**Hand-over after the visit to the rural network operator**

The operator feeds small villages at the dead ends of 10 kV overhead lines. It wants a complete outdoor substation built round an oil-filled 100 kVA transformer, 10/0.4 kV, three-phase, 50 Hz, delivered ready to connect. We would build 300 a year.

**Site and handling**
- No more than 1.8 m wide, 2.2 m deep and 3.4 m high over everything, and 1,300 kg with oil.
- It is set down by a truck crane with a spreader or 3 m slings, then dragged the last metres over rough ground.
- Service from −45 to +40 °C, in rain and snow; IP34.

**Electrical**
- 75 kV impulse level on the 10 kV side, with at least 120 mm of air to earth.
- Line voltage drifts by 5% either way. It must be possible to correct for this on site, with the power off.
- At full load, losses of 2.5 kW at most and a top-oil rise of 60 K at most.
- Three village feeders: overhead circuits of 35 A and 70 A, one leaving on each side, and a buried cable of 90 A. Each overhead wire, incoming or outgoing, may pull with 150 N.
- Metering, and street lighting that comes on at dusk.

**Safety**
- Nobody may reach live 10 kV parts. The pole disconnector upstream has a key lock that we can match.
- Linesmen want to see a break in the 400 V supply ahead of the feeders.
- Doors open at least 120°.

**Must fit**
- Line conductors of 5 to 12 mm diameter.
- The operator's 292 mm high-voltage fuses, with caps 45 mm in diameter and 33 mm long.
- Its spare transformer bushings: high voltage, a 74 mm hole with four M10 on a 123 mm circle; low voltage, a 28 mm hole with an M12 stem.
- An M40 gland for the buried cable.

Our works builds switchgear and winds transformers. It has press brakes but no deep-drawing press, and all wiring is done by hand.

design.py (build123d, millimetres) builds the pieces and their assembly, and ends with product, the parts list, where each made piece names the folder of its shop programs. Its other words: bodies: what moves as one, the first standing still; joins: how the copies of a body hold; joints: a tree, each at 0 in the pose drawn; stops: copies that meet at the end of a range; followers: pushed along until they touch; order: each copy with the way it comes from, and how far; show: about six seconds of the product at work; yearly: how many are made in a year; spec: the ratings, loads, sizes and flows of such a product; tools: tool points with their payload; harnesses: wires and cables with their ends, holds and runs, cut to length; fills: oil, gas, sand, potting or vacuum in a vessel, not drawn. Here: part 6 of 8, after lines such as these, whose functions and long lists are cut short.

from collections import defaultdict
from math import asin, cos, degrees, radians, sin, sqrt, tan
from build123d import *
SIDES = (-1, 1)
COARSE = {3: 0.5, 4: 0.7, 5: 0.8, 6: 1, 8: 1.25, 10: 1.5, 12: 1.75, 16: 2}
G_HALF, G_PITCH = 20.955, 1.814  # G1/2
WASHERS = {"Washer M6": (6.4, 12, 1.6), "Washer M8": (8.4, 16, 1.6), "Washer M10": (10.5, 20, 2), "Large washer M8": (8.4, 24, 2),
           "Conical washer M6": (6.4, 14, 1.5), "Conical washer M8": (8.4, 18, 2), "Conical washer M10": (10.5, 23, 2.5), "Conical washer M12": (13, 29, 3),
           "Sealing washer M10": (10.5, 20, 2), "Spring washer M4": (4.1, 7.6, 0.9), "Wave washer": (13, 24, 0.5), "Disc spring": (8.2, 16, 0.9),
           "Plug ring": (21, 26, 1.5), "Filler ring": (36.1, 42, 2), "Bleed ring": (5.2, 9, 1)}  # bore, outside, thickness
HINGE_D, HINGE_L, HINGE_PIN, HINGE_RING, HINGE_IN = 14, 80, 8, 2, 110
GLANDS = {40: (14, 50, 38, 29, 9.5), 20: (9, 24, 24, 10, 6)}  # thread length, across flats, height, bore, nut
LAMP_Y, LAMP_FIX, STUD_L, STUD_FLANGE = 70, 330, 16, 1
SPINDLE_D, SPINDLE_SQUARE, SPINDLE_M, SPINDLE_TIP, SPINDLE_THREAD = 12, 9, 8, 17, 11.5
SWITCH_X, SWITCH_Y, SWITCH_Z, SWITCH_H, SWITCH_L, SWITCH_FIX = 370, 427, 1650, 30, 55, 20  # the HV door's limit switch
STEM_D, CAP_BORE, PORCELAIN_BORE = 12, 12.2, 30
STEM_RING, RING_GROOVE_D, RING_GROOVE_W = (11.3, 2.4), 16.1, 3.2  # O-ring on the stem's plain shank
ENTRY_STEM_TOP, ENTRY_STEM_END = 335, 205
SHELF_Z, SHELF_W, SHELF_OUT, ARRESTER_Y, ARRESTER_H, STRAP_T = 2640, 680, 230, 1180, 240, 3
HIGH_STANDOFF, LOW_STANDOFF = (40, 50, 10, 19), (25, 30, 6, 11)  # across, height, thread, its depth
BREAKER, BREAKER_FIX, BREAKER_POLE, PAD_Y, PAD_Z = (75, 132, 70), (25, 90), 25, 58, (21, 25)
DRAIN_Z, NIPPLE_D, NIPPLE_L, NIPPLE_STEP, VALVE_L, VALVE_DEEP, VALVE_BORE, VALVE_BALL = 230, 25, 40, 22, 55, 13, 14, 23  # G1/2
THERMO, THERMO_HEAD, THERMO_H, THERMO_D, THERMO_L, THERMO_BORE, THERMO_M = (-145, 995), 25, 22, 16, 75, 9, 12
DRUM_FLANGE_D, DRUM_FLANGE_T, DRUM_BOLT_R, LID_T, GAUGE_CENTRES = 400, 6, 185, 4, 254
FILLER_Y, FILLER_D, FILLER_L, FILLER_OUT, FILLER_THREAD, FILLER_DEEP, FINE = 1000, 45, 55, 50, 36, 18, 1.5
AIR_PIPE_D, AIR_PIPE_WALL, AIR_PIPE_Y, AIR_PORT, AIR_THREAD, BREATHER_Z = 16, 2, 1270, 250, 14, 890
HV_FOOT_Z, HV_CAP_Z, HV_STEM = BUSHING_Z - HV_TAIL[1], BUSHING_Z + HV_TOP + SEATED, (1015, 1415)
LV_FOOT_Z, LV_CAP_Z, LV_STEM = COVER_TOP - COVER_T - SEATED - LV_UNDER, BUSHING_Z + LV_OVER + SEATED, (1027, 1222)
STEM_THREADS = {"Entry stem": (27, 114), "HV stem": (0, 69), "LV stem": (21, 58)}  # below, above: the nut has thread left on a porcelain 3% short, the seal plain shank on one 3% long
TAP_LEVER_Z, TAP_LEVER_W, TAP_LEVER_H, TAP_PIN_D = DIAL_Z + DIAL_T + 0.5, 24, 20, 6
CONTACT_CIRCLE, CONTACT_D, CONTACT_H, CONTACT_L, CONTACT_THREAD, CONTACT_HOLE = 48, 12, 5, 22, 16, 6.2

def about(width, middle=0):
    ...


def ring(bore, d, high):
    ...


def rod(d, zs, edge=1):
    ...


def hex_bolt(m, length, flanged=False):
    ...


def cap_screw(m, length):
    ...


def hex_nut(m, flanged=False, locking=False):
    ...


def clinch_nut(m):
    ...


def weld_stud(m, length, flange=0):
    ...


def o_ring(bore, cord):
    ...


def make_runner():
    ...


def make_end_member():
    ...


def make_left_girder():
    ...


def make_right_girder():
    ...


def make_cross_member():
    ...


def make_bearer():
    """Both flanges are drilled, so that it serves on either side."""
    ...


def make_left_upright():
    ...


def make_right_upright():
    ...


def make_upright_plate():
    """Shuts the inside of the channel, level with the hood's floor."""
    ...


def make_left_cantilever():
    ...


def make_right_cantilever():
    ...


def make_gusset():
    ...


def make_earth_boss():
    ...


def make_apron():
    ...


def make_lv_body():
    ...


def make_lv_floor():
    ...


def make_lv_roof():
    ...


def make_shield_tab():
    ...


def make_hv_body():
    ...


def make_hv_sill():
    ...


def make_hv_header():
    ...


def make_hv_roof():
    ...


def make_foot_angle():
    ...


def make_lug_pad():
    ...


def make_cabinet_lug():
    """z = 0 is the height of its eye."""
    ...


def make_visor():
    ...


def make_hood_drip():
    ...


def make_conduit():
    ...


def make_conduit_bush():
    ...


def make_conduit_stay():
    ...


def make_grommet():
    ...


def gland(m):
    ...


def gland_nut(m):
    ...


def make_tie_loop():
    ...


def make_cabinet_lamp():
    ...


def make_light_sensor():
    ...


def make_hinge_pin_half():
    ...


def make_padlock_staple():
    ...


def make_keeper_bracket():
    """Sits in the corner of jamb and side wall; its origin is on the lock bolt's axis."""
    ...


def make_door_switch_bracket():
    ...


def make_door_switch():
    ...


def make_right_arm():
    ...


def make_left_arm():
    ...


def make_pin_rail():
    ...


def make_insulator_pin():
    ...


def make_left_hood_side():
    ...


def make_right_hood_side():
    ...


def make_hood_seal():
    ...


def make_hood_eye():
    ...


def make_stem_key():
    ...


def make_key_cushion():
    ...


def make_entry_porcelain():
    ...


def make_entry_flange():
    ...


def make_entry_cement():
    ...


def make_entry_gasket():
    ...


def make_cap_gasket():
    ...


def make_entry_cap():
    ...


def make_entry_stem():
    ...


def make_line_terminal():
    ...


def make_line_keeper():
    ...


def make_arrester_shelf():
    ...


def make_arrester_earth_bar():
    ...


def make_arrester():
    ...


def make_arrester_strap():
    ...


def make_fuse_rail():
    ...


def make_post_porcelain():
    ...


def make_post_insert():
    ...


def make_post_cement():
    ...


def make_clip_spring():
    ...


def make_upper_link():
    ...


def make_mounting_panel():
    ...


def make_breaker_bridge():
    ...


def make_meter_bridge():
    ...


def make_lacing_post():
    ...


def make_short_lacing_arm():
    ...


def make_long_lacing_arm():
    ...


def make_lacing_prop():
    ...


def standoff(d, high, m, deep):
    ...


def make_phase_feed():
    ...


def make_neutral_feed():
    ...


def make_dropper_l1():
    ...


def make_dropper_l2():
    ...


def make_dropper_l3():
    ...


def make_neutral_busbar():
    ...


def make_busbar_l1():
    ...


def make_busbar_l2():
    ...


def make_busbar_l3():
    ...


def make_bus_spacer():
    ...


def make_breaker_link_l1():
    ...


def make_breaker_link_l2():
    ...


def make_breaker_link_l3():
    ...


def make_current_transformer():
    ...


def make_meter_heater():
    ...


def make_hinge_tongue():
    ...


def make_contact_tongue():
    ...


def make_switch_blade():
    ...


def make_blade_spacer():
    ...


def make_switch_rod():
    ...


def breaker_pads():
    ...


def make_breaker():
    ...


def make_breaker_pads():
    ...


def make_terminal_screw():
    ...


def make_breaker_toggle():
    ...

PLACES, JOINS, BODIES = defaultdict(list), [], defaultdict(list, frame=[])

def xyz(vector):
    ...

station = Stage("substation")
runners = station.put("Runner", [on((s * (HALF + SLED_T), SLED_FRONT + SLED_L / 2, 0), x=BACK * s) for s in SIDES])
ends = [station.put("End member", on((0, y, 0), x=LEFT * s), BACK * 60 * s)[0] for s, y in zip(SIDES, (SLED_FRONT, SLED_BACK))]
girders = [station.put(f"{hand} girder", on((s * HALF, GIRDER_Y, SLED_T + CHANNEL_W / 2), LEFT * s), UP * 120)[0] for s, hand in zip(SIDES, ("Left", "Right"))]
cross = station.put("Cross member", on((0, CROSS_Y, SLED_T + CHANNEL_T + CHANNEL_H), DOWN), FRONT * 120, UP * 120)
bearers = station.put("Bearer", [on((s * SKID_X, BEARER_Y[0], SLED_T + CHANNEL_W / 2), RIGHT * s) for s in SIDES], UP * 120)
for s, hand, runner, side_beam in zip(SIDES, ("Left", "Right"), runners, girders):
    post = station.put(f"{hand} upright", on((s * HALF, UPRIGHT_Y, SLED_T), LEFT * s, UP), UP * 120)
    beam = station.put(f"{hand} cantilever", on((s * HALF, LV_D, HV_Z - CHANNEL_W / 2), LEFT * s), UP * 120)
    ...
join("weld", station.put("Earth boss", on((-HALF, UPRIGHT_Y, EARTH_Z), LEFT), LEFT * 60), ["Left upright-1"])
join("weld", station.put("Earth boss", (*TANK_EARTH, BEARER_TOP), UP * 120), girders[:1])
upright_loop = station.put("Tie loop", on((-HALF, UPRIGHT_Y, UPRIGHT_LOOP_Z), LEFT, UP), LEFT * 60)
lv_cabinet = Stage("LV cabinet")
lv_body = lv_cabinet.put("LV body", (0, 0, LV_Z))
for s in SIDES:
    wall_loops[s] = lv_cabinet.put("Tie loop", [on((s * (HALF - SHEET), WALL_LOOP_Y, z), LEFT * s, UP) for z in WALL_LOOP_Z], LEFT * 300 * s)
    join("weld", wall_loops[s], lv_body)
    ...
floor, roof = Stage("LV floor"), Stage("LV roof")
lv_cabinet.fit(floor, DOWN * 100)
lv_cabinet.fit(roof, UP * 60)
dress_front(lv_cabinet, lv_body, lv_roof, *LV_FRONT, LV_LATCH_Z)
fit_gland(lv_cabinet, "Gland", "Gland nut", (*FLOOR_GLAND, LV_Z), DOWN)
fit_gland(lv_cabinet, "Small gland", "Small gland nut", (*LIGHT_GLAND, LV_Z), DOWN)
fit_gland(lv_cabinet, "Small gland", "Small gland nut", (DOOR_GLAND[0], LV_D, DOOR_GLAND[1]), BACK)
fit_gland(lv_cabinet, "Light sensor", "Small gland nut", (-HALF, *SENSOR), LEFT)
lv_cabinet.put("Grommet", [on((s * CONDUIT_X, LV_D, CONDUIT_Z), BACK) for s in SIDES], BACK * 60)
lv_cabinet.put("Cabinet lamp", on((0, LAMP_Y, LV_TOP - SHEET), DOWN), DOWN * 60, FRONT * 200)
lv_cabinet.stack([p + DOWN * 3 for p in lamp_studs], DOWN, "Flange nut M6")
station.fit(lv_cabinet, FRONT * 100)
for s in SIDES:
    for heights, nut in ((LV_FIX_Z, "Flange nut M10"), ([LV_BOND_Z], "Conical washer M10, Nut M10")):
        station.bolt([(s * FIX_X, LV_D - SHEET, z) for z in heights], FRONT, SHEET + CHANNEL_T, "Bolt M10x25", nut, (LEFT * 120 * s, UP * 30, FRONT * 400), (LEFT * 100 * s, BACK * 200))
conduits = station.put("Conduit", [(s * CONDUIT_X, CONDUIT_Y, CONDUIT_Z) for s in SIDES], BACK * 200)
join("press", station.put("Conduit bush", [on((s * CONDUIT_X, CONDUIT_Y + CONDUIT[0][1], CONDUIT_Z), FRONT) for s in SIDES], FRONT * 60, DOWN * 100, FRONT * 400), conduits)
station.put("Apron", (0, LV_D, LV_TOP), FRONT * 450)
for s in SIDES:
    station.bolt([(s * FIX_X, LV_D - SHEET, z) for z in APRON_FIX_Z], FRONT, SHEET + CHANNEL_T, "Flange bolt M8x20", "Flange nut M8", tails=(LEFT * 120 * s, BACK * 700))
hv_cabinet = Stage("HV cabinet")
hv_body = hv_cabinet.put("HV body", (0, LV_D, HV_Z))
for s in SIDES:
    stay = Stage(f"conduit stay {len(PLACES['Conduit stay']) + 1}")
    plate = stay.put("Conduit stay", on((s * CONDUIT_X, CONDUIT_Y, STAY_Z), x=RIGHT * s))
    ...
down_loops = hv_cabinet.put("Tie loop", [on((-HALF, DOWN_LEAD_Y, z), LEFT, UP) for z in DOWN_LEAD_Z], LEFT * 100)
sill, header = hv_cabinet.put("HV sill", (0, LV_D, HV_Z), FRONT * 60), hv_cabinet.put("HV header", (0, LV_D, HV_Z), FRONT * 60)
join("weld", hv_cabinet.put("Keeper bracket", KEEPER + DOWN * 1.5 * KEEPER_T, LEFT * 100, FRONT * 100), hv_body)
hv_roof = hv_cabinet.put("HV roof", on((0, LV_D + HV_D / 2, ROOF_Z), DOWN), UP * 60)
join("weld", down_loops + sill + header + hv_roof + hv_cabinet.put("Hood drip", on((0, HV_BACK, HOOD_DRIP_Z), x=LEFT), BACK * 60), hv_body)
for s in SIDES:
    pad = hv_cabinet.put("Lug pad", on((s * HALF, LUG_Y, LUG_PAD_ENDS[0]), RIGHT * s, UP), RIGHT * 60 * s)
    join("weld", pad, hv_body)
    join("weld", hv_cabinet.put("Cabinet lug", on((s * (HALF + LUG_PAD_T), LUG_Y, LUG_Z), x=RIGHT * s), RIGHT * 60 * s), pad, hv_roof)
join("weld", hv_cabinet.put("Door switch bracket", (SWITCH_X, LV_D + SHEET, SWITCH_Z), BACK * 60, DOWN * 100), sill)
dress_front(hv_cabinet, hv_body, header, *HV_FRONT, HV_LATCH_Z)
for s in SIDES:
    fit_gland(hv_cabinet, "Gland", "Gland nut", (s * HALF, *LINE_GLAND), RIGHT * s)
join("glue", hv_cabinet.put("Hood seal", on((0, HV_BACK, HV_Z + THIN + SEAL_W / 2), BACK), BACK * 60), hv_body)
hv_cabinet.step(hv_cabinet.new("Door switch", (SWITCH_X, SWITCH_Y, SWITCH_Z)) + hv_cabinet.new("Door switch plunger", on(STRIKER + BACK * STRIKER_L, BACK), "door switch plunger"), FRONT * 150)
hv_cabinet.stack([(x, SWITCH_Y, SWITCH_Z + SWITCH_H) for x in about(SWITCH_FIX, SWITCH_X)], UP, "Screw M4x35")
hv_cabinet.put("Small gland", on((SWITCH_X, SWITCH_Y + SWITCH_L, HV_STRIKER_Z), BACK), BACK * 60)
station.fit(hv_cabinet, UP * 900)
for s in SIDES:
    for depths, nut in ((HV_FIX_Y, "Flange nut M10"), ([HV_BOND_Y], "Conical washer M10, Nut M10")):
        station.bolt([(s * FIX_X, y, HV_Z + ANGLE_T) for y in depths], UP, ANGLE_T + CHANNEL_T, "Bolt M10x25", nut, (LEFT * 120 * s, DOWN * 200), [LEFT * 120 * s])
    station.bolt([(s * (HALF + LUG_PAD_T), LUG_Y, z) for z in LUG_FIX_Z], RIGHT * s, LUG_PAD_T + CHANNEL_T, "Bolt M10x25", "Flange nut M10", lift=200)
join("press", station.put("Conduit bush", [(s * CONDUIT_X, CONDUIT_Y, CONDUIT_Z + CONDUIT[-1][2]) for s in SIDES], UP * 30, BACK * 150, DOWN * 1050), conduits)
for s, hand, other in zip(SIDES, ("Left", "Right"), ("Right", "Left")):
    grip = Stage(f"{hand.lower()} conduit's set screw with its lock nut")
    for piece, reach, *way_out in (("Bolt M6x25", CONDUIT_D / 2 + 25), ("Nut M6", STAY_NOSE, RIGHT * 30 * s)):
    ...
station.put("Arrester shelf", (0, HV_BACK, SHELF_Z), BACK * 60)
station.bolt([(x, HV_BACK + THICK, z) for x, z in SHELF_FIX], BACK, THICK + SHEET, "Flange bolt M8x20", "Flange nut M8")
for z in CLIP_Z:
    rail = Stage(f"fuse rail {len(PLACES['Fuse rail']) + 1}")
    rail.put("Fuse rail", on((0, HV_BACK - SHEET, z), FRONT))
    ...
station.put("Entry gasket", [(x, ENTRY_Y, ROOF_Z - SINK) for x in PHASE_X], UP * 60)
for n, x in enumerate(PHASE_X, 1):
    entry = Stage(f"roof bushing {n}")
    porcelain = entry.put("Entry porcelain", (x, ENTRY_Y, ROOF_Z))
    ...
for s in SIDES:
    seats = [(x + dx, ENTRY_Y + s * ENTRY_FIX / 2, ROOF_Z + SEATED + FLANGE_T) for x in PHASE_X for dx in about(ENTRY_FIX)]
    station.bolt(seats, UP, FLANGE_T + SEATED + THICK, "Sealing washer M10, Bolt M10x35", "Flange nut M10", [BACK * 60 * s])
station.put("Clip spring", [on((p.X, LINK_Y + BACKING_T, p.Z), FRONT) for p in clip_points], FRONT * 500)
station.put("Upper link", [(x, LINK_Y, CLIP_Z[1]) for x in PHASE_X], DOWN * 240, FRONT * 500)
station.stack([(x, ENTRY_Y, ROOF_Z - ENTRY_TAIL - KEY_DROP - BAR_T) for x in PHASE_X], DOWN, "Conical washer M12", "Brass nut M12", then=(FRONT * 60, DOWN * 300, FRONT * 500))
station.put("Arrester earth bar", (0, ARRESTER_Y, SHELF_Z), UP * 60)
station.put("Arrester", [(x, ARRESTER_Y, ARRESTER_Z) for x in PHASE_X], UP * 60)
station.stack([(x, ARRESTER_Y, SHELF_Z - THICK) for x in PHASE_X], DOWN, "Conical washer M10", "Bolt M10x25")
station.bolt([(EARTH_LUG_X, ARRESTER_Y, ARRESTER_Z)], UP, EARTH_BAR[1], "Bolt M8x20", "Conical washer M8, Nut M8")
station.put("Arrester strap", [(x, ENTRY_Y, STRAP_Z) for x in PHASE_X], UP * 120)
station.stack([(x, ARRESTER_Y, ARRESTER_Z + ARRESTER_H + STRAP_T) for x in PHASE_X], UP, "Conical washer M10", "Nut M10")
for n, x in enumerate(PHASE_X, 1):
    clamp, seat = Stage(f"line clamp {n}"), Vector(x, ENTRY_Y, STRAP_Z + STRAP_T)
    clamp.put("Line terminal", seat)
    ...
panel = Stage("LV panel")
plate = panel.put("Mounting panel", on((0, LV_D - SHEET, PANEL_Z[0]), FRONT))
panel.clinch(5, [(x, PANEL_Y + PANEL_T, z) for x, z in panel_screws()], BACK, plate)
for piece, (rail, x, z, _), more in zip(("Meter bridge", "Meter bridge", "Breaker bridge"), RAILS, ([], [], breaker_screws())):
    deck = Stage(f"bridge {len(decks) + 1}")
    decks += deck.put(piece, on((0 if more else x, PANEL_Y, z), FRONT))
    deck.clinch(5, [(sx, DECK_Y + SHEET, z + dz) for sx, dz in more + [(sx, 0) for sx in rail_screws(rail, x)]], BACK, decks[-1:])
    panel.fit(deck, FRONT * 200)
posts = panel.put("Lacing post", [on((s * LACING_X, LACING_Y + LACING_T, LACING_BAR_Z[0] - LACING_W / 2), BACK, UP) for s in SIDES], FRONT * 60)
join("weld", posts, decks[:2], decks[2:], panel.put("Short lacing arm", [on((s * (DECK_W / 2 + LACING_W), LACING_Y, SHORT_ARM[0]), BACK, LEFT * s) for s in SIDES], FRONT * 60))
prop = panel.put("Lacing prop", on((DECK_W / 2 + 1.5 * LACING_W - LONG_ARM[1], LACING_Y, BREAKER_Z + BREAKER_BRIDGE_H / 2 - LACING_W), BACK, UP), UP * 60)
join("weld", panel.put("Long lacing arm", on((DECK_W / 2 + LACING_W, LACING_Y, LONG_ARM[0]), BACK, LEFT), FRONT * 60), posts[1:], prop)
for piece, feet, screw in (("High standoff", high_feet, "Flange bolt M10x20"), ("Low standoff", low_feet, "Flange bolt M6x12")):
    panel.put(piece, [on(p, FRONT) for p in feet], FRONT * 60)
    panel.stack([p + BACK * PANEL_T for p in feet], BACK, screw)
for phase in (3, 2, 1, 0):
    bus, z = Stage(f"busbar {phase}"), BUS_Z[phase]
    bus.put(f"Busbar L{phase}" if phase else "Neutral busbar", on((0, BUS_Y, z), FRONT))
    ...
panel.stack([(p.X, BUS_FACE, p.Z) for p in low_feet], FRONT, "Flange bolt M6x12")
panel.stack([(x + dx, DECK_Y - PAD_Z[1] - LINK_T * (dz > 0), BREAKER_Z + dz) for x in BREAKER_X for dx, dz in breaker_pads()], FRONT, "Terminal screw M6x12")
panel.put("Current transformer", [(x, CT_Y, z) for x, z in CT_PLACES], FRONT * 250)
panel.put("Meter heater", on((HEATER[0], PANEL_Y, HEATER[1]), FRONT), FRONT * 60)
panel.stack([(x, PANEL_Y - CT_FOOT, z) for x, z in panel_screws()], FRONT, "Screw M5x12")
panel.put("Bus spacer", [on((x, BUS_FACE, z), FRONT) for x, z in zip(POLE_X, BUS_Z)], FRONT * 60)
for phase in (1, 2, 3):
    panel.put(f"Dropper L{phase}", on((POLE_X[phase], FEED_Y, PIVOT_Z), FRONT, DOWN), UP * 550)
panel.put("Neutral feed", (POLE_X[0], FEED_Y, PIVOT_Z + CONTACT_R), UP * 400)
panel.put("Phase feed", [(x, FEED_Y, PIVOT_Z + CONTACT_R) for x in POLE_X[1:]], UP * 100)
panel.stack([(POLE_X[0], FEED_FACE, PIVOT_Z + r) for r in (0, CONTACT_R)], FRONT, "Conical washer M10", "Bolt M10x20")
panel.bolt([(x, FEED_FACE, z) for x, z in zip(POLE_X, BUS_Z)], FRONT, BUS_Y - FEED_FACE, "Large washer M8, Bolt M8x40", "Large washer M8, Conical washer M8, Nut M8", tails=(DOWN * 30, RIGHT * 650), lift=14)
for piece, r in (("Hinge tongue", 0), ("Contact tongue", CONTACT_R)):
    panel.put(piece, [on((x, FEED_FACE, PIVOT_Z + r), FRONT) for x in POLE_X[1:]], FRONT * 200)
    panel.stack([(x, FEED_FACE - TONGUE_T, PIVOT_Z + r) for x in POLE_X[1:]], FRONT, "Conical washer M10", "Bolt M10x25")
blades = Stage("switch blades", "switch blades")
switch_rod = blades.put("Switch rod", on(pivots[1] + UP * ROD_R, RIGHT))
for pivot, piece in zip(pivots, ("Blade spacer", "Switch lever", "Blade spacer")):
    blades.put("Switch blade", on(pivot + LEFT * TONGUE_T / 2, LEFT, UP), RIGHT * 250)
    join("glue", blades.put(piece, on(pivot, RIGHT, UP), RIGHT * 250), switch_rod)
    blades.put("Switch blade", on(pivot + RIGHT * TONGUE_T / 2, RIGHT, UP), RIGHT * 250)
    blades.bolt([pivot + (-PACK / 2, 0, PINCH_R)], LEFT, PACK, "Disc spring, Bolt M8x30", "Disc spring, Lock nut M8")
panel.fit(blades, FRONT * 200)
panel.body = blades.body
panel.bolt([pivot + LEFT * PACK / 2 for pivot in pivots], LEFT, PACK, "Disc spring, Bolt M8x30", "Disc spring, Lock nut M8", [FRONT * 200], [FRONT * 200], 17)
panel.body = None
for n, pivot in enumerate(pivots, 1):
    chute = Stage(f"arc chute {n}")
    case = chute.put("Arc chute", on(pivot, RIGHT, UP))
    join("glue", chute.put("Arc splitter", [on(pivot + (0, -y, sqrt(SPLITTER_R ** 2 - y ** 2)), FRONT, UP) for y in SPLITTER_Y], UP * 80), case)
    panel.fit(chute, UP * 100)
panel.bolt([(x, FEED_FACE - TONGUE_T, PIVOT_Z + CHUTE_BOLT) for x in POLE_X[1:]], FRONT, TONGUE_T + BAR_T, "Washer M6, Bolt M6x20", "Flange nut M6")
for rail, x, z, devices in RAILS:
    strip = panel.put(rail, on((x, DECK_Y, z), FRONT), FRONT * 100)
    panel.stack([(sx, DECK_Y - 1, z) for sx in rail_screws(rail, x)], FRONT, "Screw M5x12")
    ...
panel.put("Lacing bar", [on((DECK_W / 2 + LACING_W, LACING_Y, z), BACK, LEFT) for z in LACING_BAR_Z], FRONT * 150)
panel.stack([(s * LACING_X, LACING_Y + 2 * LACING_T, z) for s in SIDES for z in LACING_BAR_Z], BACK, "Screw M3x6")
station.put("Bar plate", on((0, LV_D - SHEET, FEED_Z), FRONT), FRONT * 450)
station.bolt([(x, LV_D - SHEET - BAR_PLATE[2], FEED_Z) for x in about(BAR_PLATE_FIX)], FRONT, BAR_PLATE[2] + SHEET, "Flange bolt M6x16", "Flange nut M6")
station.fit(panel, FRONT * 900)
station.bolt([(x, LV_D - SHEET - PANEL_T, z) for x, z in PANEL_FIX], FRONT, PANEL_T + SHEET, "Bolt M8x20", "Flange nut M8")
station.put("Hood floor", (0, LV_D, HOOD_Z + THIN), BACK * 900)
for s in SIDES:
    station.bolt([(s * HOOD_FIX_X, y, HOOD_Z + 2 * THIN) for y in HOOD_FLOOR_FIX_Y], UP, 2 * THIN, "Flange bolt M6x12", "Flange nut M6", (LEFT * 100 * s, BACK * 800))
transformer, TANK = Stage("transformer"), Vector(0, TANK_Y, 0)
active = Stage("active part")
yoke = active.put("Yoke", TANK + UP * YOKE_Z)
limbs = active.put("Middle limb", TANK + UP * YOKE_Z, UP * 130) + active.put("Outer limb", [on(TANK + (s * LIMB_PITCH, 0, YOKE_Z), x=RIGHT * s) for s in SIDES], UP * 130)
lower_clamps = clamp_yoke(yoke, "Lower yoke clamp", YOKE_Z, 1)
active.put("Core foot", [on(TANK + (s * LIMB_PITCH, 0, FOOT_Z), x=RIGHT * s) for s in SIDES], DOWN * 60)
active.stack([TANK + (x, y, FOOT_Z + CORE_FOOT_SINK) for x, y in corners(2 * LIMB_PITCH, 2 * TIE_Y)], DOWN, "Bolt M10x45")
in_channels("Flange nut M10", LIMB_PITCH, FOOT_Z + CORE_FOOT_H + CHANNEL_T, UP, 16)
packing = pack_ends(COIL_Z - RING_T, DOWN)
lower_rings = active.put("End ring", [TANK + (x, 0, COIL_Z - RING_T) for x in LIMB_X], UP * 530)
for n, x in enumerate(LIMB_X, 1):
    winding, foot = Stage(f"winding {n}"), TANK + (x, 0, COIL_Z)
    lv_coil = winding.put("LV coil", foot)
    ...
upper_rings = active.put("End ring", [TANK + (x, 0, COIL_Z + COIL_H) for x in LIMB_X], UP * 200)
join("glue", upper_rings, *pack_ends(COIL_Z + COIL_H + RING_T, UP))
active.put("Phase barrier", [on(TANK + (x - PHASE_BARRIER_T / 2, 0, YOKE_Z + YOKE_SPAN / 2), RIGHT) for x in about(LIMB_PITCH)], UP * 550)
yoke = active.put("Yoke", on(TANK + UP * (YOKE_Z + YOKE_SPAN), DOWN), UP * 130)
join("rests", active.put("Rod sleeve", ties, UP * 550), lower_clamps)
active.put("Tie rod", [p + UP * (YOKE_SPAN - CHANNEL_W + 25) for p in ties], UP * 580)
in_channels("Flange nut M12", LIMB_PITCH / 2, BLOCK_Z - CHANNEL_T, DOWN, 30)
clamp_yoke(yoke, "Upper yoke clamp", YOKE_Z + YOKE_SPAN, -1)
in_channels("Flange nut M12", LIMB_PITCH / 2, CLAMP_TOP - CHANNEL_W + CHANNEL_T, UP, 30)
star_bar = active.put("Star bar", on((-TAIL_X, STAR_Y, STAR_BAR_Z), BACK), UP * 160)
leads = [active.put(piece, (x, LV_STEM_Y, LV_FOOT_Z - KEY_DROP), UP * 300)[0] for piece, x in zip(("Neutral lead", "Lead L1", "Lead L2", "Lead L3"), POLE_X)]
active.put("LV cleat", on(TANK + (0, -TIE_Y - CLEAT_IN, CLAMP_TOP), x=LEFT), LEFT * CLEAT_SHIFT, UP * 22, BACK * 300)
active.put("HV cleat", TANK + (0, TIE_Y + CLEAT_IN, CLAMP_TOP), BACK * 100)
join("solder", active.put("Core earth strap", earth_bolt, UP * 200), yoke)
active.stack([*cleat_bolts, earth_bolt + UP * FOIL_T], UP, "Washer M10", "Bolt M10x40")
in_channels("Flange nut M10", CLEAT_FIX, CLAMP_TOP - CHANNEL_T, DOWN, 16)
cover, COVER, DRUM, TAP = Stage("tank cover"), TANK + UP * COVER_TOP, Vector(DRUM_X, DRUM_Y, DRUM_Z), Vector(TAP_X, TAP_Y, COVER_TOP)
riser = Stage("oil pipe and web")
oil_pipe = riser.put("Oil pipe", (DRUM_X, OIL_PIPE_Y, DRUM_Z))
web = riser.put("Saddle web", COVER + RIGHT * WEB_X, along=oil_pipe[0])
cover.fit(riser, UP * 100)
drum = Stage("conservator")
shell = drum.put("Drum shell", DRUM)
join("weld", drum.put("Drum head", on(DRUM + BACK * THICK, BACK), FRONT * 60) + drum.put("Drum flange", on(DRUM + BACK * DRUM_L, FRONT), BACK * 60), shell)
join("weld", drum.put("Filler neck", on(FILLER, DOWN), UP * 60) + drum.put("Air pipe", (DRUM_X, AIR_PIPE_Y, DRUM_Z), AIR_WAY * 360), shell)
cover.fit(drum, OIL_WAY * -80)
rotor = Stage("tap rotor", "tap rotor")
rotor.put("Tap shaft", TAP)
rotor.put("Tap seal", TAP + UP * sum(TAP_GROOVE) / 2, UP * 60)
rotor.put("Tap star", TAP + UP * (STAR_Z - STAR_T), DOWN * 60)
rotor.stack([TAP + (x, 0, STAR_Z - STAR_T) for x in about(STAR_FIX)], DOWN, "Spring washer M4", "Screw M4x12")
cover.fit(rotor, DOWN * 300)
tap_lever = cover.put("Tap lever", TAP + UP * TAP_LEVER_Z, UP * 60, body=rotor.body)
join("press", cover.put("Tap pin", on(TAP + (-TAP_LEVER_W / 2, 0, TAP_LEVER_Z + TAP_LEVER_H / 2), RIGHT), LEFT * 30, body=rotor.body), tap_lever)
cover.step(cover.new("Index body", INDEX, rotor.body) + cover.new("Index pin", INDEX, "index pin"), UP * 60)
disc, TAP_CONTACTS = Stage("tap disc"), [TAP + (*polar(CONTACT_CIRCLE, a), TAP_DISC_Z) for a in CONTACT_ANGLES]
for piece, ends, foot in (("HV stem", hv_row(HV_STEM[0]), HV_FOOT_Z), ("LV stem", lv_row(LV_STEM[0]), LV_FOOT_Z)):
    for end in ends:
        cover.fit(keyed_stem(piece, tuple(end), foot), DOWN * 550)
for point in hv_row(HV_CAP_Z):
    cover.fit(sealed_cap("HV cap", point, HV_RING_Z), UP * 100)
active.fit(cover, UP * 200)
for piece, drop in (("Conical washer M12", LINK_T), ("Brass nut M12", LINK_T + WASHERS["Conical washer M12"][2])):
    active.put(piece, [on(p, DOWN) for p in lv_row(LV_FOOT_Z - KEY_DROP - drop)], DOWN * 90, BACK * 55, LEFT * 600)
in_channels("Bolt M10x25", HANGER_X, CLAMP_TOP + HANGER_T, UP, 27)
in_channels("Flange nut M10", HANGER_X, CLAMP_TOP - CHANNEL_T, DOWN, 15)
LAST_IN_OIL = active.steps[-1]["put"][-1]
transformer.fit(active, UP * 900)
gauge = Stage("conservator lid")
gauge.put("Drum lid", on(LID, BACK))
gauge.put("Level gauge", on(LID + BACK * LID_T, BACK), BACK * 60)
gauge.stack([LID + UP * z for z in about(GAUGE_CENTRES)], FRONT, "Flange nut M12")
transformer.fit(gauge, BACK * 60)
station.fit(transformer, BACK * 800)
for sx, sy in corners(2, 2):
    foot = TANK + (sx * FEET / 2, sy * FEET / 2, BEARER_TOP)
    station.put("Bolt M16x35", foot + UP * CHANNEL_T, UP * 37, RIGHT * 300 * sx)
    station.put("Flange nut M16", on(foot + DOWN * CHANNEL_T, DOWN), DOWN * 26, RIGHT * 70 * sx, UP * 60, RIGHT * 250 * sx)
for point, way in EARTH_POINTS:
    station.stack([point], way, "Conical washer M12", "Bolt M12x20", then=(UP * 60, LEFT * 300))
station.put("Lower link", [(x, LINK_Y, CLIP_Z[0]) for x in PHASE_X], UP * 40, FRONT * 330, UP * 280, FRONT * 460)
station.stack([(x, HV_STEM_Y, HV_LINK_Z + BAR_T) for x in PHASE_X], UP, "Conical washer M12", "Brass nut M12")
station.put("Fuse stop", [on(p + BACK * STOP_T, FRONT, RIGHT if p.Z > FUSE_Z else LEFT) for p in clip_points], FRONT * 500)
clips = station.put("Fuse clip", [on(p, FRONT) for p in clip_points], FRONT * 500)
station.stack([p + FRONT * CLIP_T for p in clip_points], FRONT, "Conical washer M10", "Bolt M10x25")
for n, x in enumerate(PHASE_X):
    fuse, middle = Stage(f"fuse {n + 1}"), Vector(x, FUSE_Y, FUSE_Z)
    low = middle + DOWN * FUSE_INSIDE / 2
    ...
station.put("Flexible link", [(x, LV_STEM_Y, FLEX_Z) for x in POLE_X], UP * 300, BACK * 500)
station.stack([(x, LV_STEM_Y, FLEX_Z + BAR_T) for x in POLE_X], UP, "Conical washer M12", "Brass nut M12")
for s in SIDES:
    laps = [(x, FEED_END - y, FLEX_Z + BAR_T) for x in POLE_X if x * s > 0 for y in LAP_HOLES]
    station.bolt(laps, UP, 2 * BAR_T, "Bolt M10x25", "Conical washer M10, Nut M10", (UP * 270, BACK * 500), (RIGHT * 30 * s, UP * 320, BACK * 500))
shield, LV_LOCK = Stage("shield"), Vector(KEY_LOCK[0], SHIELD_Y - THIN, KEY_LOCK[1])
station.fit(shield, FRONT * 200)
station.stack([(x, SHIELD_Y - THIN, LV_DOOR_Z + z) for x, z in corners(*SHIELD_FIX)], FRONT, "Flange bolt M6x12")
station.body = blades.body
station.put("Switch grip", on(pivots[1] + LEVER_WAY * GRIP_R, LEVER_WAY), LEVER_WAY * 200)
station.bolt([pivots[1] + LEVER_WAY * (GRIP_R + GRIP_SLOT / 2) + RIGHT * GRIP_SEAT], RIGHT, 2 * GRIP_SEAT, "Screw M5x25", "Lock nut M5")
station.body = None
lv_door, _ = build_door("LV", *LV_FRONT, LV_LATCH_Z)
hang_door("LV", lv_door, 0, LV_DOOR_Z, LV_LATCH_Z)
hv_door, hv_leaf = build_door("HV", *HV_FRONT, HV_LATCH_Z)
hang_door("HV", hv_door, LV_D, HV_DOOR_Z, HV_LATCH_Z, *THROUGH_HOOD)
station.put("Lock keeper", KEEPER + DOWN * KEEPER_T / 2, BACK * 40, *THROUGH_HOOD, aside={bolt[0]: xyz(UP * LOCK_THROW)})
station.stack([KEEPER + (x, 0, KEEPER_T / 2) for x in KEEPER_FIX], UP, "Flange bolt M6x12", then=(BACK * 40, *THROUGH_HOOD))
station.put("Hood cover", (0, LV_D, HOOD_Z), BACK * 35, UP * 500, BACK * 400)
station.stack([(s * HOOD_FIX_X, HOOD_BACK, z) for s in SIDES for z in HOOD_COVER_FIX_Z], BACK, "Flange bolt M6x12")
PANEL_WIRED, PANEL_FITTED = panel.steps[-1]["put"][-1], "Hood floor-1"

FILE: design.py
# ======== Materials, finishes and bought parts

FRAME_PAINT, CABINET_PAINT, TANK_PAINT, PAPER = "#26282e paint", "#9aa6b2 paint", "#4a5868 paint", "#b98f55 plastic"
MADE = [
    ("mild steel S235", FRAME_PAINT, "Runner, End member, Left girder, Right girder, Cross member, Bearer, Left upright, Right upright, Upright plate, Left cantilever, Right cantilever, Gusset, "
     "Earth boss, Latch bush, Latch handle, Latch spindle"),
    ("steel DC01", CABINET_PAINT, "Apron, LV body, LV floor, LV roof, Shield tab, HV body, HV sill, HV header, HV roof, Visor, Conduit stay, LV door, HV door, Padlock staple, Door switch bracket, "
     "Left hood side, Right hood side, Hood floor, Hood cover, Hood drip, Hood eye, Arrester shelf, Fuse rail, Shield, Tie loop"),
    ("mild steel S235", CABINET_PAINT, "Foot angle, Lug pad, Cabinet lug, Conduit, Door striker, Keeper bracket"),
    ("mild steel S235", "#747a82 paint", "Right arm, Left arm, Pin rail, Insulator pin"),
    ("mild steel S235", "zinc steel", "Latch tongue, Lock keeper, Collar clamp, Post insert, Tap lever, Gasket stop"),
    ("mild steel S235", "#b4b8bc paint", "Lacing post, Lacing bar, Short lacing arm, Long lacing arm, Lacing prop"),
    ("galvanised steel DX51D", "zinc steel", "Mounting panel, Breaker bridge, Meter bridge"),
    ("porcelain", "#e4e2d8 plastic", "Entry porcelain, Post porcelain, Fuse tube"),
    ("porcelain", "#5a2c1c plastic", "HV porcelain, LV upper porcelain, LV lower porcelain"),
    ("ceramic steatite", "#e4e2d8 plastic", "Arc chute"),
    ("ceramic C410", "#e4e2d8 plastic", "Fuse core"),
    ("steel DC01", "copper", "Arc splitter"),
    ("cement", "grey plastic", "Entry cement, Post cement"),
    ("aluminium A356", "aluminium", "Entry flange"),
    ("rubber NBR", "black rubber", "Entry gasket, Cap gasket, Crown gasket, Cover gasket, Drum gasket, HV gasket, Stem seal"),
    ("brass C360", "tin", "Entry cap, Fuse cap, Indicator cap, Entry stem, Line terminal, Line keeper"),
    ("brass C360", "brass", "HV cap, LV cap, Core holder, Indicator pin, HV stem, LV stem, Stem key"),
    ("brass C360", "silver", "Tap contact"),
    ("fine silver", "silver", "Fuse element"),
    ("nichrome", "steel", "Trip wire"),
    ("stainless steel 304", "steel", "Indicator spring"),
    ("stainless spring steel 301", "steel", "Clip spring"),
    ("aluminium 1350", "tin", "Upper link, Lower link, Arrester strap, Phase feed, Neutral feed, Dropper L1, Dropper L2, Dropper L3, Neutral busbar, Busbar L1, Busbar L2, Busbar L3, Bus spacer"),
    ("copper ETP", "tin", "Arrester earth bar, Fuse stop, Hinge tongue, Contact tongue, Switch blade, Breaker link L1, Breaker link L2, Breaker link L3, Cover bond, Core earth strap"),
    ("copper ETP", "copper", "Start tail, Finish tail, Star bar, Neutral lead, Lead L1, Lead L2, Lead L3"),
    ("phosphor bronze", "tin", "Fuse clip"),
    ("phosphor bronze", "silver", "Tap star"),
    ("phenolic laminate", "#7a4a26 plastic", "Bar plate, Blade spacer, Switch lever, Switch grip, Tap shaft, Tap disc, Tap pillar"),
    ("G10 laminate", "#a8b078 plastic", "Switch rod"),
    ("steel DC01", TANK_PAINT, "Drum shell, Plate bracket"),
    ("mild steel S235", TANK_PAINT, "Skid, Tank floor, Drain wall, Relief wall, Long rim, Short rim, Tank cover, Cover lug, Hanger, Thermometer pocket, Tap boss, Tap dial, Vent boss, Fin wall, Fin rod, "
     "Wall rib, Guide pin, Drain nipple, Drum head, Drum flange, Drum lid, Drum saddle, Saddle web, Filler neck, Oil pipe, Air pipe"),
    ("aluminium 5052-H32", "aluminium", "Rating plate"),
    ("grain-oriented electrical steel", "steel", "Yoke, Outer limb, Middle limb"),
    ("mild steel S235", "#7c2a22 paint", "Lower yoke clamp, Upper yoke clamp"),
    ("pressboard", PAPER, "Yoke pad, Collar cushion, Key cushion, Phase barrier"),
    ("mica sheet", "#b8b0a0 plastic", "Fuse wad"),
    ("laminated pressboard", PAPER, "End ring, Duct stick, LV cleat, HV cleat"),
    ("insulation winding", PAPER, "Coil former, Coil barrier, Edge ring, Rod sleeve"),
    ("densified wood", "beech", "Core foot, Coil block, Pressure bar"),
    ("copper winding", "copper", "LV coil, HV coil"),
]


def male(d, zs, pitch=None, at=(0, 0)):
    return {"male": True, "d": d, "pitch": pitch or COARSE[d], "from": [*at, zs[0]], "to": [*at, zs[1]]}


def female(*sizes, **more):
    return male(*sizes, **more) | {"male": False}


def bought(name, material, finish, grams, *threads):
    return {"bought": name, "material": material, "finish": finish, "grams": grams} | ({"threads": list(threads)} if threads else {})


HINGE, LIMIT_SWITCH = "lift-off weld-on hinge, barrel 14 x 80, pin 8, with brass ring", "plunger limit switch, 1 NC 1 NO, 240 V 3 A, entry M20"
SWITCH_LOCK, ACCESS_LOCK = "trapped-key bolt interlock, bolt 10, throw 25", "trapped-key door interlock with sprung shutter, bolt 10, throw 25, key held while unlocked"
BREAKER_UNIT = "moulded-case breaker 3-pole 400 V, set from 40 to 100 A, 25 kA, shunt trip 230 V"
BALL_VALVE, BREATHER_UNIT = "oil drain ball valve G1/2, both ends female, bore 14, 30 bar", "dehydrating breather, 0.35 kg silica gel, oil cup, M16x1.5"
PLUNGER, WELD_STUD = "sprung index plunger with knob, M12x1.5 x 20, pin 6, travel 6", "weld stud M{} x 16, ISO 13918 PT, steel 4.8, copper plated"
RAIL_DEVICES = {
    "Energy meter": ("energy meter 3-phase 400 V, 5 A inputs", 310), "Voltage selector": ("rail voltmeter selector switch 400 V 10 A", 120),
    "Rail switch": ("rail changeover switch 230 V 16 A, common on 1", 70), "Overload relay": ("thermal overload relay 5 A, rail", 160),
    "Earth fault relay": ("current relay 230 V 5 A, rail", 130), "Terminal strip": ("rail terminal strip 6-way, 4 mm2 32 A", 60),
    "Service socket": ("rail socket 230 V 16 A", 100), "Photo relay": ("twilight relay 230 V 10 A, rail", 110),
    "Lighting contactor": ("modular contactor 3-pole 25 A, coil 230 V", 230), "Trip relay": ("rail relay, 3 make contacts 16 A with a common, coil 230 V", 140),
    "Neutral block": ("rail neutral terminal block 12-way, 63 A", 70), "Control breaker": ("circuit breaker 3-pole C10 400 V", 340),
    "Lighting fuses": ("fuse holder 3-pole with fuses 10x38 16 A 400 V, rail", 190), "LV arrester": ("surge protector type 2 3-pole 40 kA", 284),
    "Earth terminal": ("rail earth terminal block 3-way, 16 mm2 76 A", 60)}
STANDARDS = {"Bolt": "ISO4017", "Screw": "ISO4762", "Nut": "ISO4032", "Lock nut": "ISO7040", "Washer": "ISO7089", "Clinch nut": "CLINCH"}

PIECES = {name: {"folder": name.lower().replace(" ", "_"), "material": material, "finish": finish} for material, finish, names in MADE for name in names.split(", ")}
for name in ("Fuse element", "Clip spring", "Core earth strap", "Tap star"):
    PIECES[name]["flexible"] = True
for name, length in (("Entry stem", ENTRY_STEM_END + ENTRY_STEM_TOP), ("HV stem", HV_STEM[1] - HV_STEM[0]), ("LV stem", LV_STEM[1] - LV_STEM[0])):
    PIECES[name]["threads"] = [male(STEM_D, zs) for zs in ((0, STEM_THREADS[name][0]), (length, length - STEM_THREADS[name][1])) if any(zs)]
PIECES["Latch spindle"]["threads"] = [male(SPINDLE_M, (-SPINDLE_TIP, SPINDLE_THREAD - SPINDLE_TIP))]
PIECES["Tap contact"]["threads"] = [male(6, (-CONTACT_L, CONTACT_THREAD - CONTACT_L))]
PIECES |= {name: {"bought": f"{STANDARDS[kind]} {size}", "finish": "zinc steel"} for name in PLACES for kind, _, size in [name.rpartition(" ")] if kind in STANDARDS}
PIECES |= {name: bought(unit, "PA6-GF30 V0", "light grey plastic", grams) for name, (unit, grams) in RAIL_DEVICES.items()}
PIECES |= {f"Conical washer M{m}": bought(f"conical washer DIN 6796 M{m}", "spring steel", "zinc steel", grams) for m, grams in ((6, 1.4), (8, 3.1), (10, 6.5), (12, 12))}
PIECES |= {f"Flange nut M{m}": bought(f"serrated flange nut M{m}, class 8, zinc plated, DIN 6923", "steel, class 8", "zinc steel", grams, female(m, (0, m)))
           for m, grams in ((6, 3.8), (8, 7.9), (10, 13), (12, 22), (16, 52))}
PIECES |= {f"Flange bolt M{m}x{length}": bought(f"serrated hex flange bolt M{m} x {length}, class 8.8, zinc plated, DIN 6921", "steel, class 8.8", "zinc steel", grams, male(m, (-length, -1)))
           for m, length, grams in ((6, 12, 7.5), (6, 16, 8.2), (8, 20, 17), (10, 20, 29))}

PIECES |= {f"{use} stud": bought(WELD_STUD.format(6), "mild steel S235", "copper", 3, male(6, (2, STUD_L))) for use in ("Earth", "Lamp", "Lock")}
PIECES |= {
    "Hinge pin half": bought(HINGE, "mild steel S235", CABINET_PAINT, 57),
    "Hinge socket half": bought(HINGE, "mild steel S235", CABINET_PAINT, 35),
    "Hinge ring": bought(HINGE, "brass", "brass", 1.5),
    "LV door seal": bought("self-adhesive EPDM sponge strip 10 x 6, 3.7 m", "foam", "black rubber", 42),
    "HV door seal": bought("self-adhesive EPDM sponge strip 10 x 6, 3.2 m", "foam", "black rubber", 36),
    "Hood seal": bought("self-adhesive EPDM sponge strip 10 x 6, 1 m", "foam", "black rubber", 11),
    "Door switch": bought(LIMIT_SWITCH, "PA6-GF30", "red plastic", 90, female(20, (0, 0), FINE) | {"from": [0, SWITCH_L, SWITCH_H / 2], "to": [0, SWITCH_L - 10, SWITCH_H / 2]}),
    "Door switch plunger": bought(LIMIT_SWITCH, "stainless steel", "steel", 8),
    "Key lock": bought(SWITCH_LOCK, "brass", "brass", 480),
    "Lock bolt": bought(SWITCH_LOCK, "stainless steel", "steel", 36),
    "Door lock": bought(ACCESS_LOCK, "brass", "brass", 1000),
    "Door lock bolt": bought(ACCESS_LOCK, "stainless steel", "steel", 25),
    "Door lock shutter": bought(ACCESS_LOCK, "stainless steel", "steel", 26),
    "Gland": bought("cable gland M40 x 1.5, cable 19 to 30 mm, nylon, IP68", "pa6", "light grey", 80, male(40, (0, -GLANDS[40][0]), FINE)),
    "Gland nut": bought("locknut M40 x 1.5, nylon", "pa6", "light grey", 10, female(40, (0, GLANDS[40][4]), FINE)),
    "Small gland": bought("nylon cable gland M20 x 1.5 for cable 6 to 12 mm, IP68", "pa6", "light grey", 12, male(20, (0, -GLANDS[20][0]), FINE)),
    "Small gland nut": bought("locknut M20 x 1.5, nylon", "pa6", "light grey", 2, female(20, (0, GLANDS[20][4]), FINE)),
    "Grommet": bought("rubber grommet for a 50 mm hole, 50 x 41, 2 mm panel", "rubber", "black rubber", 9) | {"flexible": True},
    "Conduit bush": bought("push-on end bush for 1 1/4 inch conduit", "LDPE", "black plastic", 6),
    "Cabinet lamp": bought("LED enclosure lamp 230 V 5 W, class II, with lead", "PC V0", "white plastic", 130),
    "Light sensor": bought("photocell M20 for a twilight relay, IP65, with lead", "PC", "white plastic", 25, male(20, (0, -25), FINE)),
    "Meter heater": bought("PTC enclosure heater 230 V 15 W, class II, self-limiting, with thermostat and thermal fuse", "PA6-GF30 V0", "black plastic", 90),
    "Arrester": bought("metal-oxide surge arrester 12 kV 10 kA, M10", "zinc oxide in a polymer housing", "#8a4438 plastic", 1500, female(10, (0, 20)), male(10, (ARRESTER_H, ARRESTER_H + 22))),
    **{name: bought(f"standoff insulator 1 kV for busbars, {high} high, inserts M{m}", "BMC with brass inserts", "red plastic", grams, female(m, (0, deep)), female(m, (high, high - deep)))
       for name, (_, high, m, deep), grams in (("High standoff", HIGH_STANDOFF, 155), ("Low standoff", LOW_STANDOFF, 33))},
    "Flexible link": bought("flexible connector, tinned copper braid 70 mm2 with pressed ends 30 x 5, 250 A", "copper", "tin", 150),
    "Current transformer": bought("current transformer 150/5 with foot, window 30.5 x 10.5", "PC V0 with iron and copper", "black plastic", 290),
    "Breaker": bought(BREAKER_UNIT, "BMC", "dark grey plastic", 612),
    "Breaker toggle": bought(BREAKER_UNIT, "PA6-GF30 V0", "black plastic", 7),
    "Breaker pads": bought(BREAKER_UNIT, "silver-plated copper", "silver", 44, *[female(6, PAD_Z, at=p) for p in breaker_pads()]),
    "Short rail": bought("DIN rail 35 x 7.5, 160 long", "steel", "zinc steel", 60),
    "Long rail": bought("DIN rail 35 x 7.5, 420 long", "steel", "zinc steel", 150),
    "End stop": bought("end clamp for DIN rail 35", "PA6", "grey plastic", 10),
    "Terminal screw M6x12": bought("socket head screw M6 x 12 with captive conical washer, class 8.8, zinc plated, DIN 6900-5", "steel, class 8.8", "zinc steel", 7, male(6, (-10.5, 0))),
    "Drain valve": bought(BALL_VALVE, "brass", "nickel", 170, *[female(G_HALF, (0, 0), G_PITCH) | {"from": [s * VALVE_L / 2, 0, 0], "to": [s * (VALVE_L / 2 - VALVE_DEEP), 0, 0]} for s in SIDES]),
    "Drain lever": bought(BALL_VALVE, "steel", "red", 50),
    "Plug": bought("screw plug DIN908 G1/2, steel, hexagon socket 10", "mild steel S235", "zinc steel", 46, male(G_HALF, (0, -14), G_PITCH)),
    "Relief valve": bought("transformer pressure relief valve G1/2, opens at 0.3 bar, with downward spout", "brass", "brass", 240, male(G_HALF, (0, -14), G_PITCH)),
    "Thermometer": bought("bimetal dial thermometer 63, 0 to 120 C, back stem 8 x 85, M12", "stainless steel", "steel", 120, male(THERMO_M, (0, -10))),
    "Plug ring": bought("flat sealing ring DIN 7603 21 x 26 x 1.5, copper, for G 1/2", "copper", "copper", 2.5),
    "Filler plug": bought("screw plug DIN908 M36x1.5, steel, hexagon socket 19", "mild steel S235", "zinc steel", 160, male(FILLER_THREAD, (0, -16), FINE)),
    "Filler ring": bought("flat sealing ring DIN 7603 36 x 42 x 2, copper, for M36", "copper", "copper", 6.6),
    "Bleed ring": bought("flat sealing ring DIN 7603 5 x 9 x 1, copper, for M5", "copper", "copper", 0.4),
    "Level gauge": bought("sight glass oil level gauge, banjo bolts M12 at 254 mm", "aluminium and clear pa6", "black", 238, *[male(12, (0, -21), at=(0, y)) for y in about(GAUGE_CENTRES)]),
    "Breather": bought(BREATHER_UNIT, "aluminium", TANK_PAINT, 230, female(AIR_PIPE_D, (0, -AIR_THREAD), FINE)),
    "Breather base": bought(BREATHER_UNIT, "aluminium", TANK_PAINT, 165),
    "Breather glass": bought(BREATHER_UNIT, "glass", "clear", 170),
    "Breather cup": bought(BREATHER_UNIT, "PC", "clear", 18),
    "Index body": bought(PLUNGER, "steel", "zinc steel", 16, male(12, (0, -TAP_LEVER_H), FINE)),
    "Index pin": bought(PLUNGER, "steel pin, blackened, with a pa6 knob", "black", 16),
    "Bushing stud": bought("weld stud M10 x 50, ISO 13918 PD, steel 4.8", "mild steel S235", "zinc steel", 27, male(10, (50, 10))),
    "Pillar stud": bought(WELD_STUD.format(8), "mild steel S235", "copper", 6, male(8, (0, STUD_L))),
    "Disc spring": bought("disc spring DIN 2093 B, 16 x 8.2 x 0.6, 410 N", "spring steel 51CrV4", "phosphated, dark grey", 0.7) | {"flexible": True},
    "Large washer M8": bought("large plain washer ISO 7093 M8, 8.4 x 24 x 2, 200 HV", "steel", "zinc steel", 6.2),
    "Sealing washer M10": bought("ptfe washer M10, 10.5 x 20 x 2", "PTFE", "white plastic", 1),
    "Spring washer M4": bought("spring lock washer M4, DIN 127 B, 4.1 x 7.6 x 0.9", "spring steel", "steel", 0.2),
    "Latch pin": bought("hardened dowel pin 4 m6 x 12, steel, ISO 8734", "hardened steel, 60 HRC", "ground steel", 1.2),
    "Brass nut M12": {"bought": "ISO4032 M12", "material": "brass", "finish": "brass"},
    **{name: {"bought": part} for name, part in (("Wave washer", "DIN137 M12"), ("Plate rivet", "RIVET 3x3"), ("Stem ring", "ORING 11.3x2.4"), ("Tap seal", "ORING 16x2.5"), ("Cross stud", "ROD M12x170"),
                                                 ("Tie rod", "ROD M12x480"), ("Tap stop", "ISO2338 6x12"), ("Tap pin", "ISO2338 4x24"))},
}


def joint(name, kind, parent, moves, at, axis, span, **more):
    return {"name": name, "type": kind, "on": parent, "moves": moves, "at": xyz(at), "axis": xyz(axis), "range": list(span), **more}


def copies(piece, shape):
    return [place * shape for place in PLACES[piece]]


if __name__ == "__main__":
    assembly = Compound(children=[
        *copies("Runner", make_runner()),  # Runner
        *copies("End member", make_end_member()),  # End member
        *copies("Left girder", make_left_girder()),  # Left girder
        *copies("Right girder", make_right_girder()),  # Right girder
        *copies("Cross member", make_cross_member()),  # Cross member
        *copies("Bearer", make_bearer()),  # Bearer
        *copies("Left upright", make_left_upright()),  # Left upright
        *copies("Left cantilever", make_left_cantilever()),  # Left cantilever
        *copies("Upright plate", make_upright_plate()),  # Upright plate
        *copies("Gusset", make_gusset()),  # Gusset
        *copies("Right upright", make_right_upright()),  # Right upright
        *copies("Right cantilever", make_right_cantilever()),  # Right cantilever
        *copies("Earth boss", make_earth_boss()),  # Earth boss
        *copies("Tie loop", make_tie_loop()),  # Tie loop
        *copies("LV body", make_lv_body()),  # LV body
        *copies("Shield tab", make_shield_tab()),  # Shield tab
        *copies("Clinch nut M6", clinch_nut(6)),  # Clinch nut M6
        *copies("LV floor", make_lv_floor()),  # LV floor
        *copies("LV roof", make_lv_roof()),  # LV roof
        *copies("Lamp stud", weld_stud(6, STUD_L, STUD_FLANGE)),  # Lamp stud
        *copies("Visor", make_visor()),  # Visor
        *copies("Padlock staple", make_padlock_staple()),  # Padlock staple
        *copies("Hinge pin half", make_hinge_pin_half()),  # Hinge pin half
        *copies("Hinge ring", ring(HINGE_PIN, HINGE_D, HINGE_RING)),  # Hinge ring
        *copies("Earth stud", weld_stud(6, STUD_L, STUD_FLANGE)),  # Earth stud
        *copies("Conical washer M6", ring(*WASHERS["Conical washer M6"])),  # Conical washer M6
        *copies("Nut M6", hex_nut(6)),  # Nut M6
        *copies("Gland", gland(40)),  # Gland
        *copies("Gland nut", gland_nut(40)),  # Gland nut
        *copies("Small gland", gland(20)),  # Small gland
        *copies("Small gland nut", gland_nut(20)),  # Small gland nut
        *copies("Light sensor", make_light_sensor()),  # Light sensor
        *copies("Grommet", make_grommet()),  # Grommet
        *copies("Cabinet lamp", make_cabinet_lamp()),  # Cabinet lamp
        *copies("Flange nut M6", hex_nut(6, flanged=True)),  # Flange nut M6
        *copies("Bolt M10x25", hex_bolt(10, 25)),  # Bolt M10x25
        *copies("Flange nut M10", hex_nut(10, flanged=True)),  # Flange nut M10
        *copies("Conical washer M10", ring(*WASHERS["Conical washer M10"])),  # Conical washer M10
        *copies("Nut M10", hex_nut(10)),  # Nut M10
        *copies("Conduit", make_conduit()),  # Conduit
        *copies("Conduit bush", make_conduit_bush()),  # Conduit bush
        *copies("HV body", make_hv_body()),  # HV body
        *copies("Conduit stay", make_conduit_stay()),  # Conduit stay
        *copies("Foot angle", make_foot_angle()),  # Foot angle
        *copies("Lug pad", make_lug_pad()),  # Lug pad
        *copies("Cabinet lug", make_cabinet_lug()),  # Cabinet lug
        *copies("HV sill", make_hv_sill()),  # HV sill
        *copies("HV header", make_hv_header()),  # HV header
        *copies("HV roof", make_hv_roof()),  # HV roof
        *copies("Keeper bracket", make_keeper_bracket()),  # Keeper bracket
        *copies("Hood drip", make_hood_drip()),  # Hood drip
        *copies("Hood seal", make_hood_seal()),  # Hood seal
        *copies("Door switch bracket", make_door_switch_bracket()),  # Door switch bracket
        *copies("Door switch", make_door_switch()),  # Door switch
        *copies("Door switch plunger", rod(8, (0, 24))),  # Door switch plunger
        *copies("Screw M4x35", cap_screw(4, 35)),  # Screw M4x35
        *copies("Apron", make_apron()),  # Apron
        *copies("Flange bolt M8x20", hex_bolt(8, 20, flanged=True)),  # Flange bolt M8x20
        *copies("Flange nut M8", hex_nut(8, flanged=True)),  # Flange nut M8
        *copies("Bolt M6x25", hex_bolt(6, 25)),  # Bolt M6x25
        *copies("Pin rail", make_pin_rail()),  # Pin rail
        *copies("Left arm", make_left_arm()),  # Left arm
        *copies("Right arm", make_right_arm()),  # Right arm
        *copies("Insulator pin", make_insulator_pin()),  # Insulator pin
        *copies("Bolt M10x20", hex_bolt(10, 20)),  # Bolt M10x20
        *copies("Left hood side", make_left_hood_side()),  # Left hood side
        *copies("Hood eye", make_hood_eye()),  # Hood eye
        *copies("Right hood side", make_right_hood_side()),  # Right hood side
        *copies("Arrester shelf", make_arrester_shelf()),  # Arrester shelf
        *copies("Fuse rail", make_fuse_rail()),  # Fuse rail
        *copies("Post porcelain", make_post_porcelain()),  # Post porcelain
        *copies("Post insert", make_post_insert()),  # Post insert
        *copies("Post cement", make_post_cement()),  # Post cement
        *copies("Flange bolt M10x20", hex_bolt(10, 20, flanged=True)),  # Flange bolt M10x20
        *copies("Bolt M8x20", hex_bolt(8, 20)),  # Bolt M8x20
        *copies("Entry gasket", make_entry_gasket()),  # Entry gasket
        *copies("Entry porcelain", make_entry_porcelain()),  # Entry porcelain
        *copies("Entry flange", make_entry_flange()),  # Entry flange
        *copies("Entry cement", make_entry_cement()),  # Entry cement
        *copies("Entry stem", make_entry_stem()),  # Entry stem
        *copies("Stem key", make_stem_key()),  # Stem key
        *copies("Key cushion", make_key_cushion()),  # Key cushion
        *copies("Cap gasket", make_cap_gasket()),  # Cap gasket
        *copies("Entry cap", make_entry_cap()),  # Entry cap
        *copies("Stem ring", o_ring(*STEM_RING)),  # Stem ring
        *copies("Brass nut M12", hex_nut(12)),  # Brass nut M12
        *copies("Sealing washer M10", ring(*WASHERS["Sealing washer M10"])),  # Sealing washer M10
        *copies("Bolt M10x35", hex_bolt(10, 35)),  # Bolt M10x35
        *copies("Clip spring", make_clip_spring()),  # Clip spring
        *copies("Upper link", make_upper_link()),  # Upper link

        *copies("Conical washer M12", ring(*WASHERS["Conical washer M12"])),  # Conical washer M12
        *copies("Arrester earth bar", make_arrester_earth_bar()),  # Arrester earth bar
        *copies("Arrester", make_arrester()),  # Arrester
        *copies("Conical washer M8", ring(*WASHERS["Conical washer M8"])),  # Conical washer M8
        *copies("Nut M8", hex_nut(8)),  # Nut M8
        *copies("Arrester strap", make_arrester_strap()),  # Arrester strap
        *copies("Line terminal", make_line_terminal()),  # Line terminal
        *copies("Line keeper", make_line_keeper()),  # Line keeper
        *copies("Bolt M8x45", hex_bolt(8, 45)),  # Bolt M8x45
        *copies("Mounting panel", make_mounting_panel()),  # Mounting panel
        *copies("Clinch nut M5", clinch_nut(5)),  # Clinch nut M5
        *copies("Meter bridge", make_meter_bridge()),  # Meter bridge
        *copies("Breaker bridge", make_breaker_bridge()),  # Breaker bridge
        *copies("Lacing post", make_lacing_post()),  # Lacing post
        *copies("Short lacing arm", make_short_lacing_arm()),  # Short lacing arm
        *copies("Lacing prop", make_lacing_prop()),  # Lacing prop
        *copies("Long lacing arm", make_long_lacing_arm()),  # Long lacing arm
        *copies("High standoff", standoff(*HIGH_STANDOFF)),  # High standoff
        *copies("Low standoff", standoff(*LOW_STANDOFF)),  # Low standoff
        *copies("Flange bolt M6x12", hex_bolt(6, 12, flanged=True)),  # Flange bolt M6x12
        *copies("Busbar L3", make_busbar_l3()),  # Busbar L3
        *copies("Bolt M6x16", hex_bolt(6, 16)),  # Bolt M6x16
        *copies("Breaker link L3", make_breaker_link_l3()),  # Breaker link L3
        *copies("Bolt M6x20", hex_bolt(6, 20)),  # Bolt M6x20
        *copies("Breaker toggle", make_breaker_toggle()),  # Breaker toggle
        *copies("Breaker", make_breaker()),  # Breaker
        *copies("Breaker pads", make_breaker_pads()),  # Breaker pads
        *copies("Screw M5x75", cap_screw(5, 75)),  # Screw M5x75
        *copies("Busbar L2", make_busbar_l2()),  # Busbar L2
        *copies("Breaker link L2", make_breaker_link_l2()),  # Breaker link L2
        *copies("Busbar L1", make_busbar_l1()),  # Busbar L1
        *copies("Breaker link L1", make_breaker_link_l1()),  # Breaker link L1
        *copies("Neutral busbar", make_neutral_busbar()),  # Neutral busbar
        *copies("Terminal screw M6x12", make_terminal_screw()),  # Terminal screw M6x12
        *copies("Current transformer", make_current_transformer()),  # Current transformer
        *copies("Meter heater", make_meter_heater()),  # Meter heater
        *copies("Screw M5x12", cap_screw(5, 12)),  # Screw M5x12
        *copies("Bus spacer", make_bus_spacer()),  # Bus spacer
        *copies("Dropper L1", make_dropper_l1()),  # Dropper L1
        *copies("Dropper L2", make_dropper_l2()),  # Dropper L2
        *copies("Dropper L3", make_dropper_l3()),  # Dropper L3
        *copies("Neutral feed", make_neutral_feed()),  # Neutral feed
        *copies("Phase feed", make_phase_feed()),  # Phase feed
        *copies("Large washer M8", ring(*WASHERS["Large washer M8"])),  # Large washer M8
        *copies("Bolt M8x40", hex_bolt(8, 40)),  # Bolt M8x40
        *copies("Hinge tongue", make_hinge_tongue()),  # Hinge tongue
        *copies("Contact tongue", make_contact_tongue()),  # Contact tongue
        *copies("Switch rod", make_switch_rod()),  # Switch rod
        *copies("Switch blade", make_switch_blade()),  # Switch blade
        *copies("Blade spacer", make_blade_spacer()),  # Blade spacer
        *copies("Disc spring", ring(*WASHERS["Disc spring"])),  # Disc spring
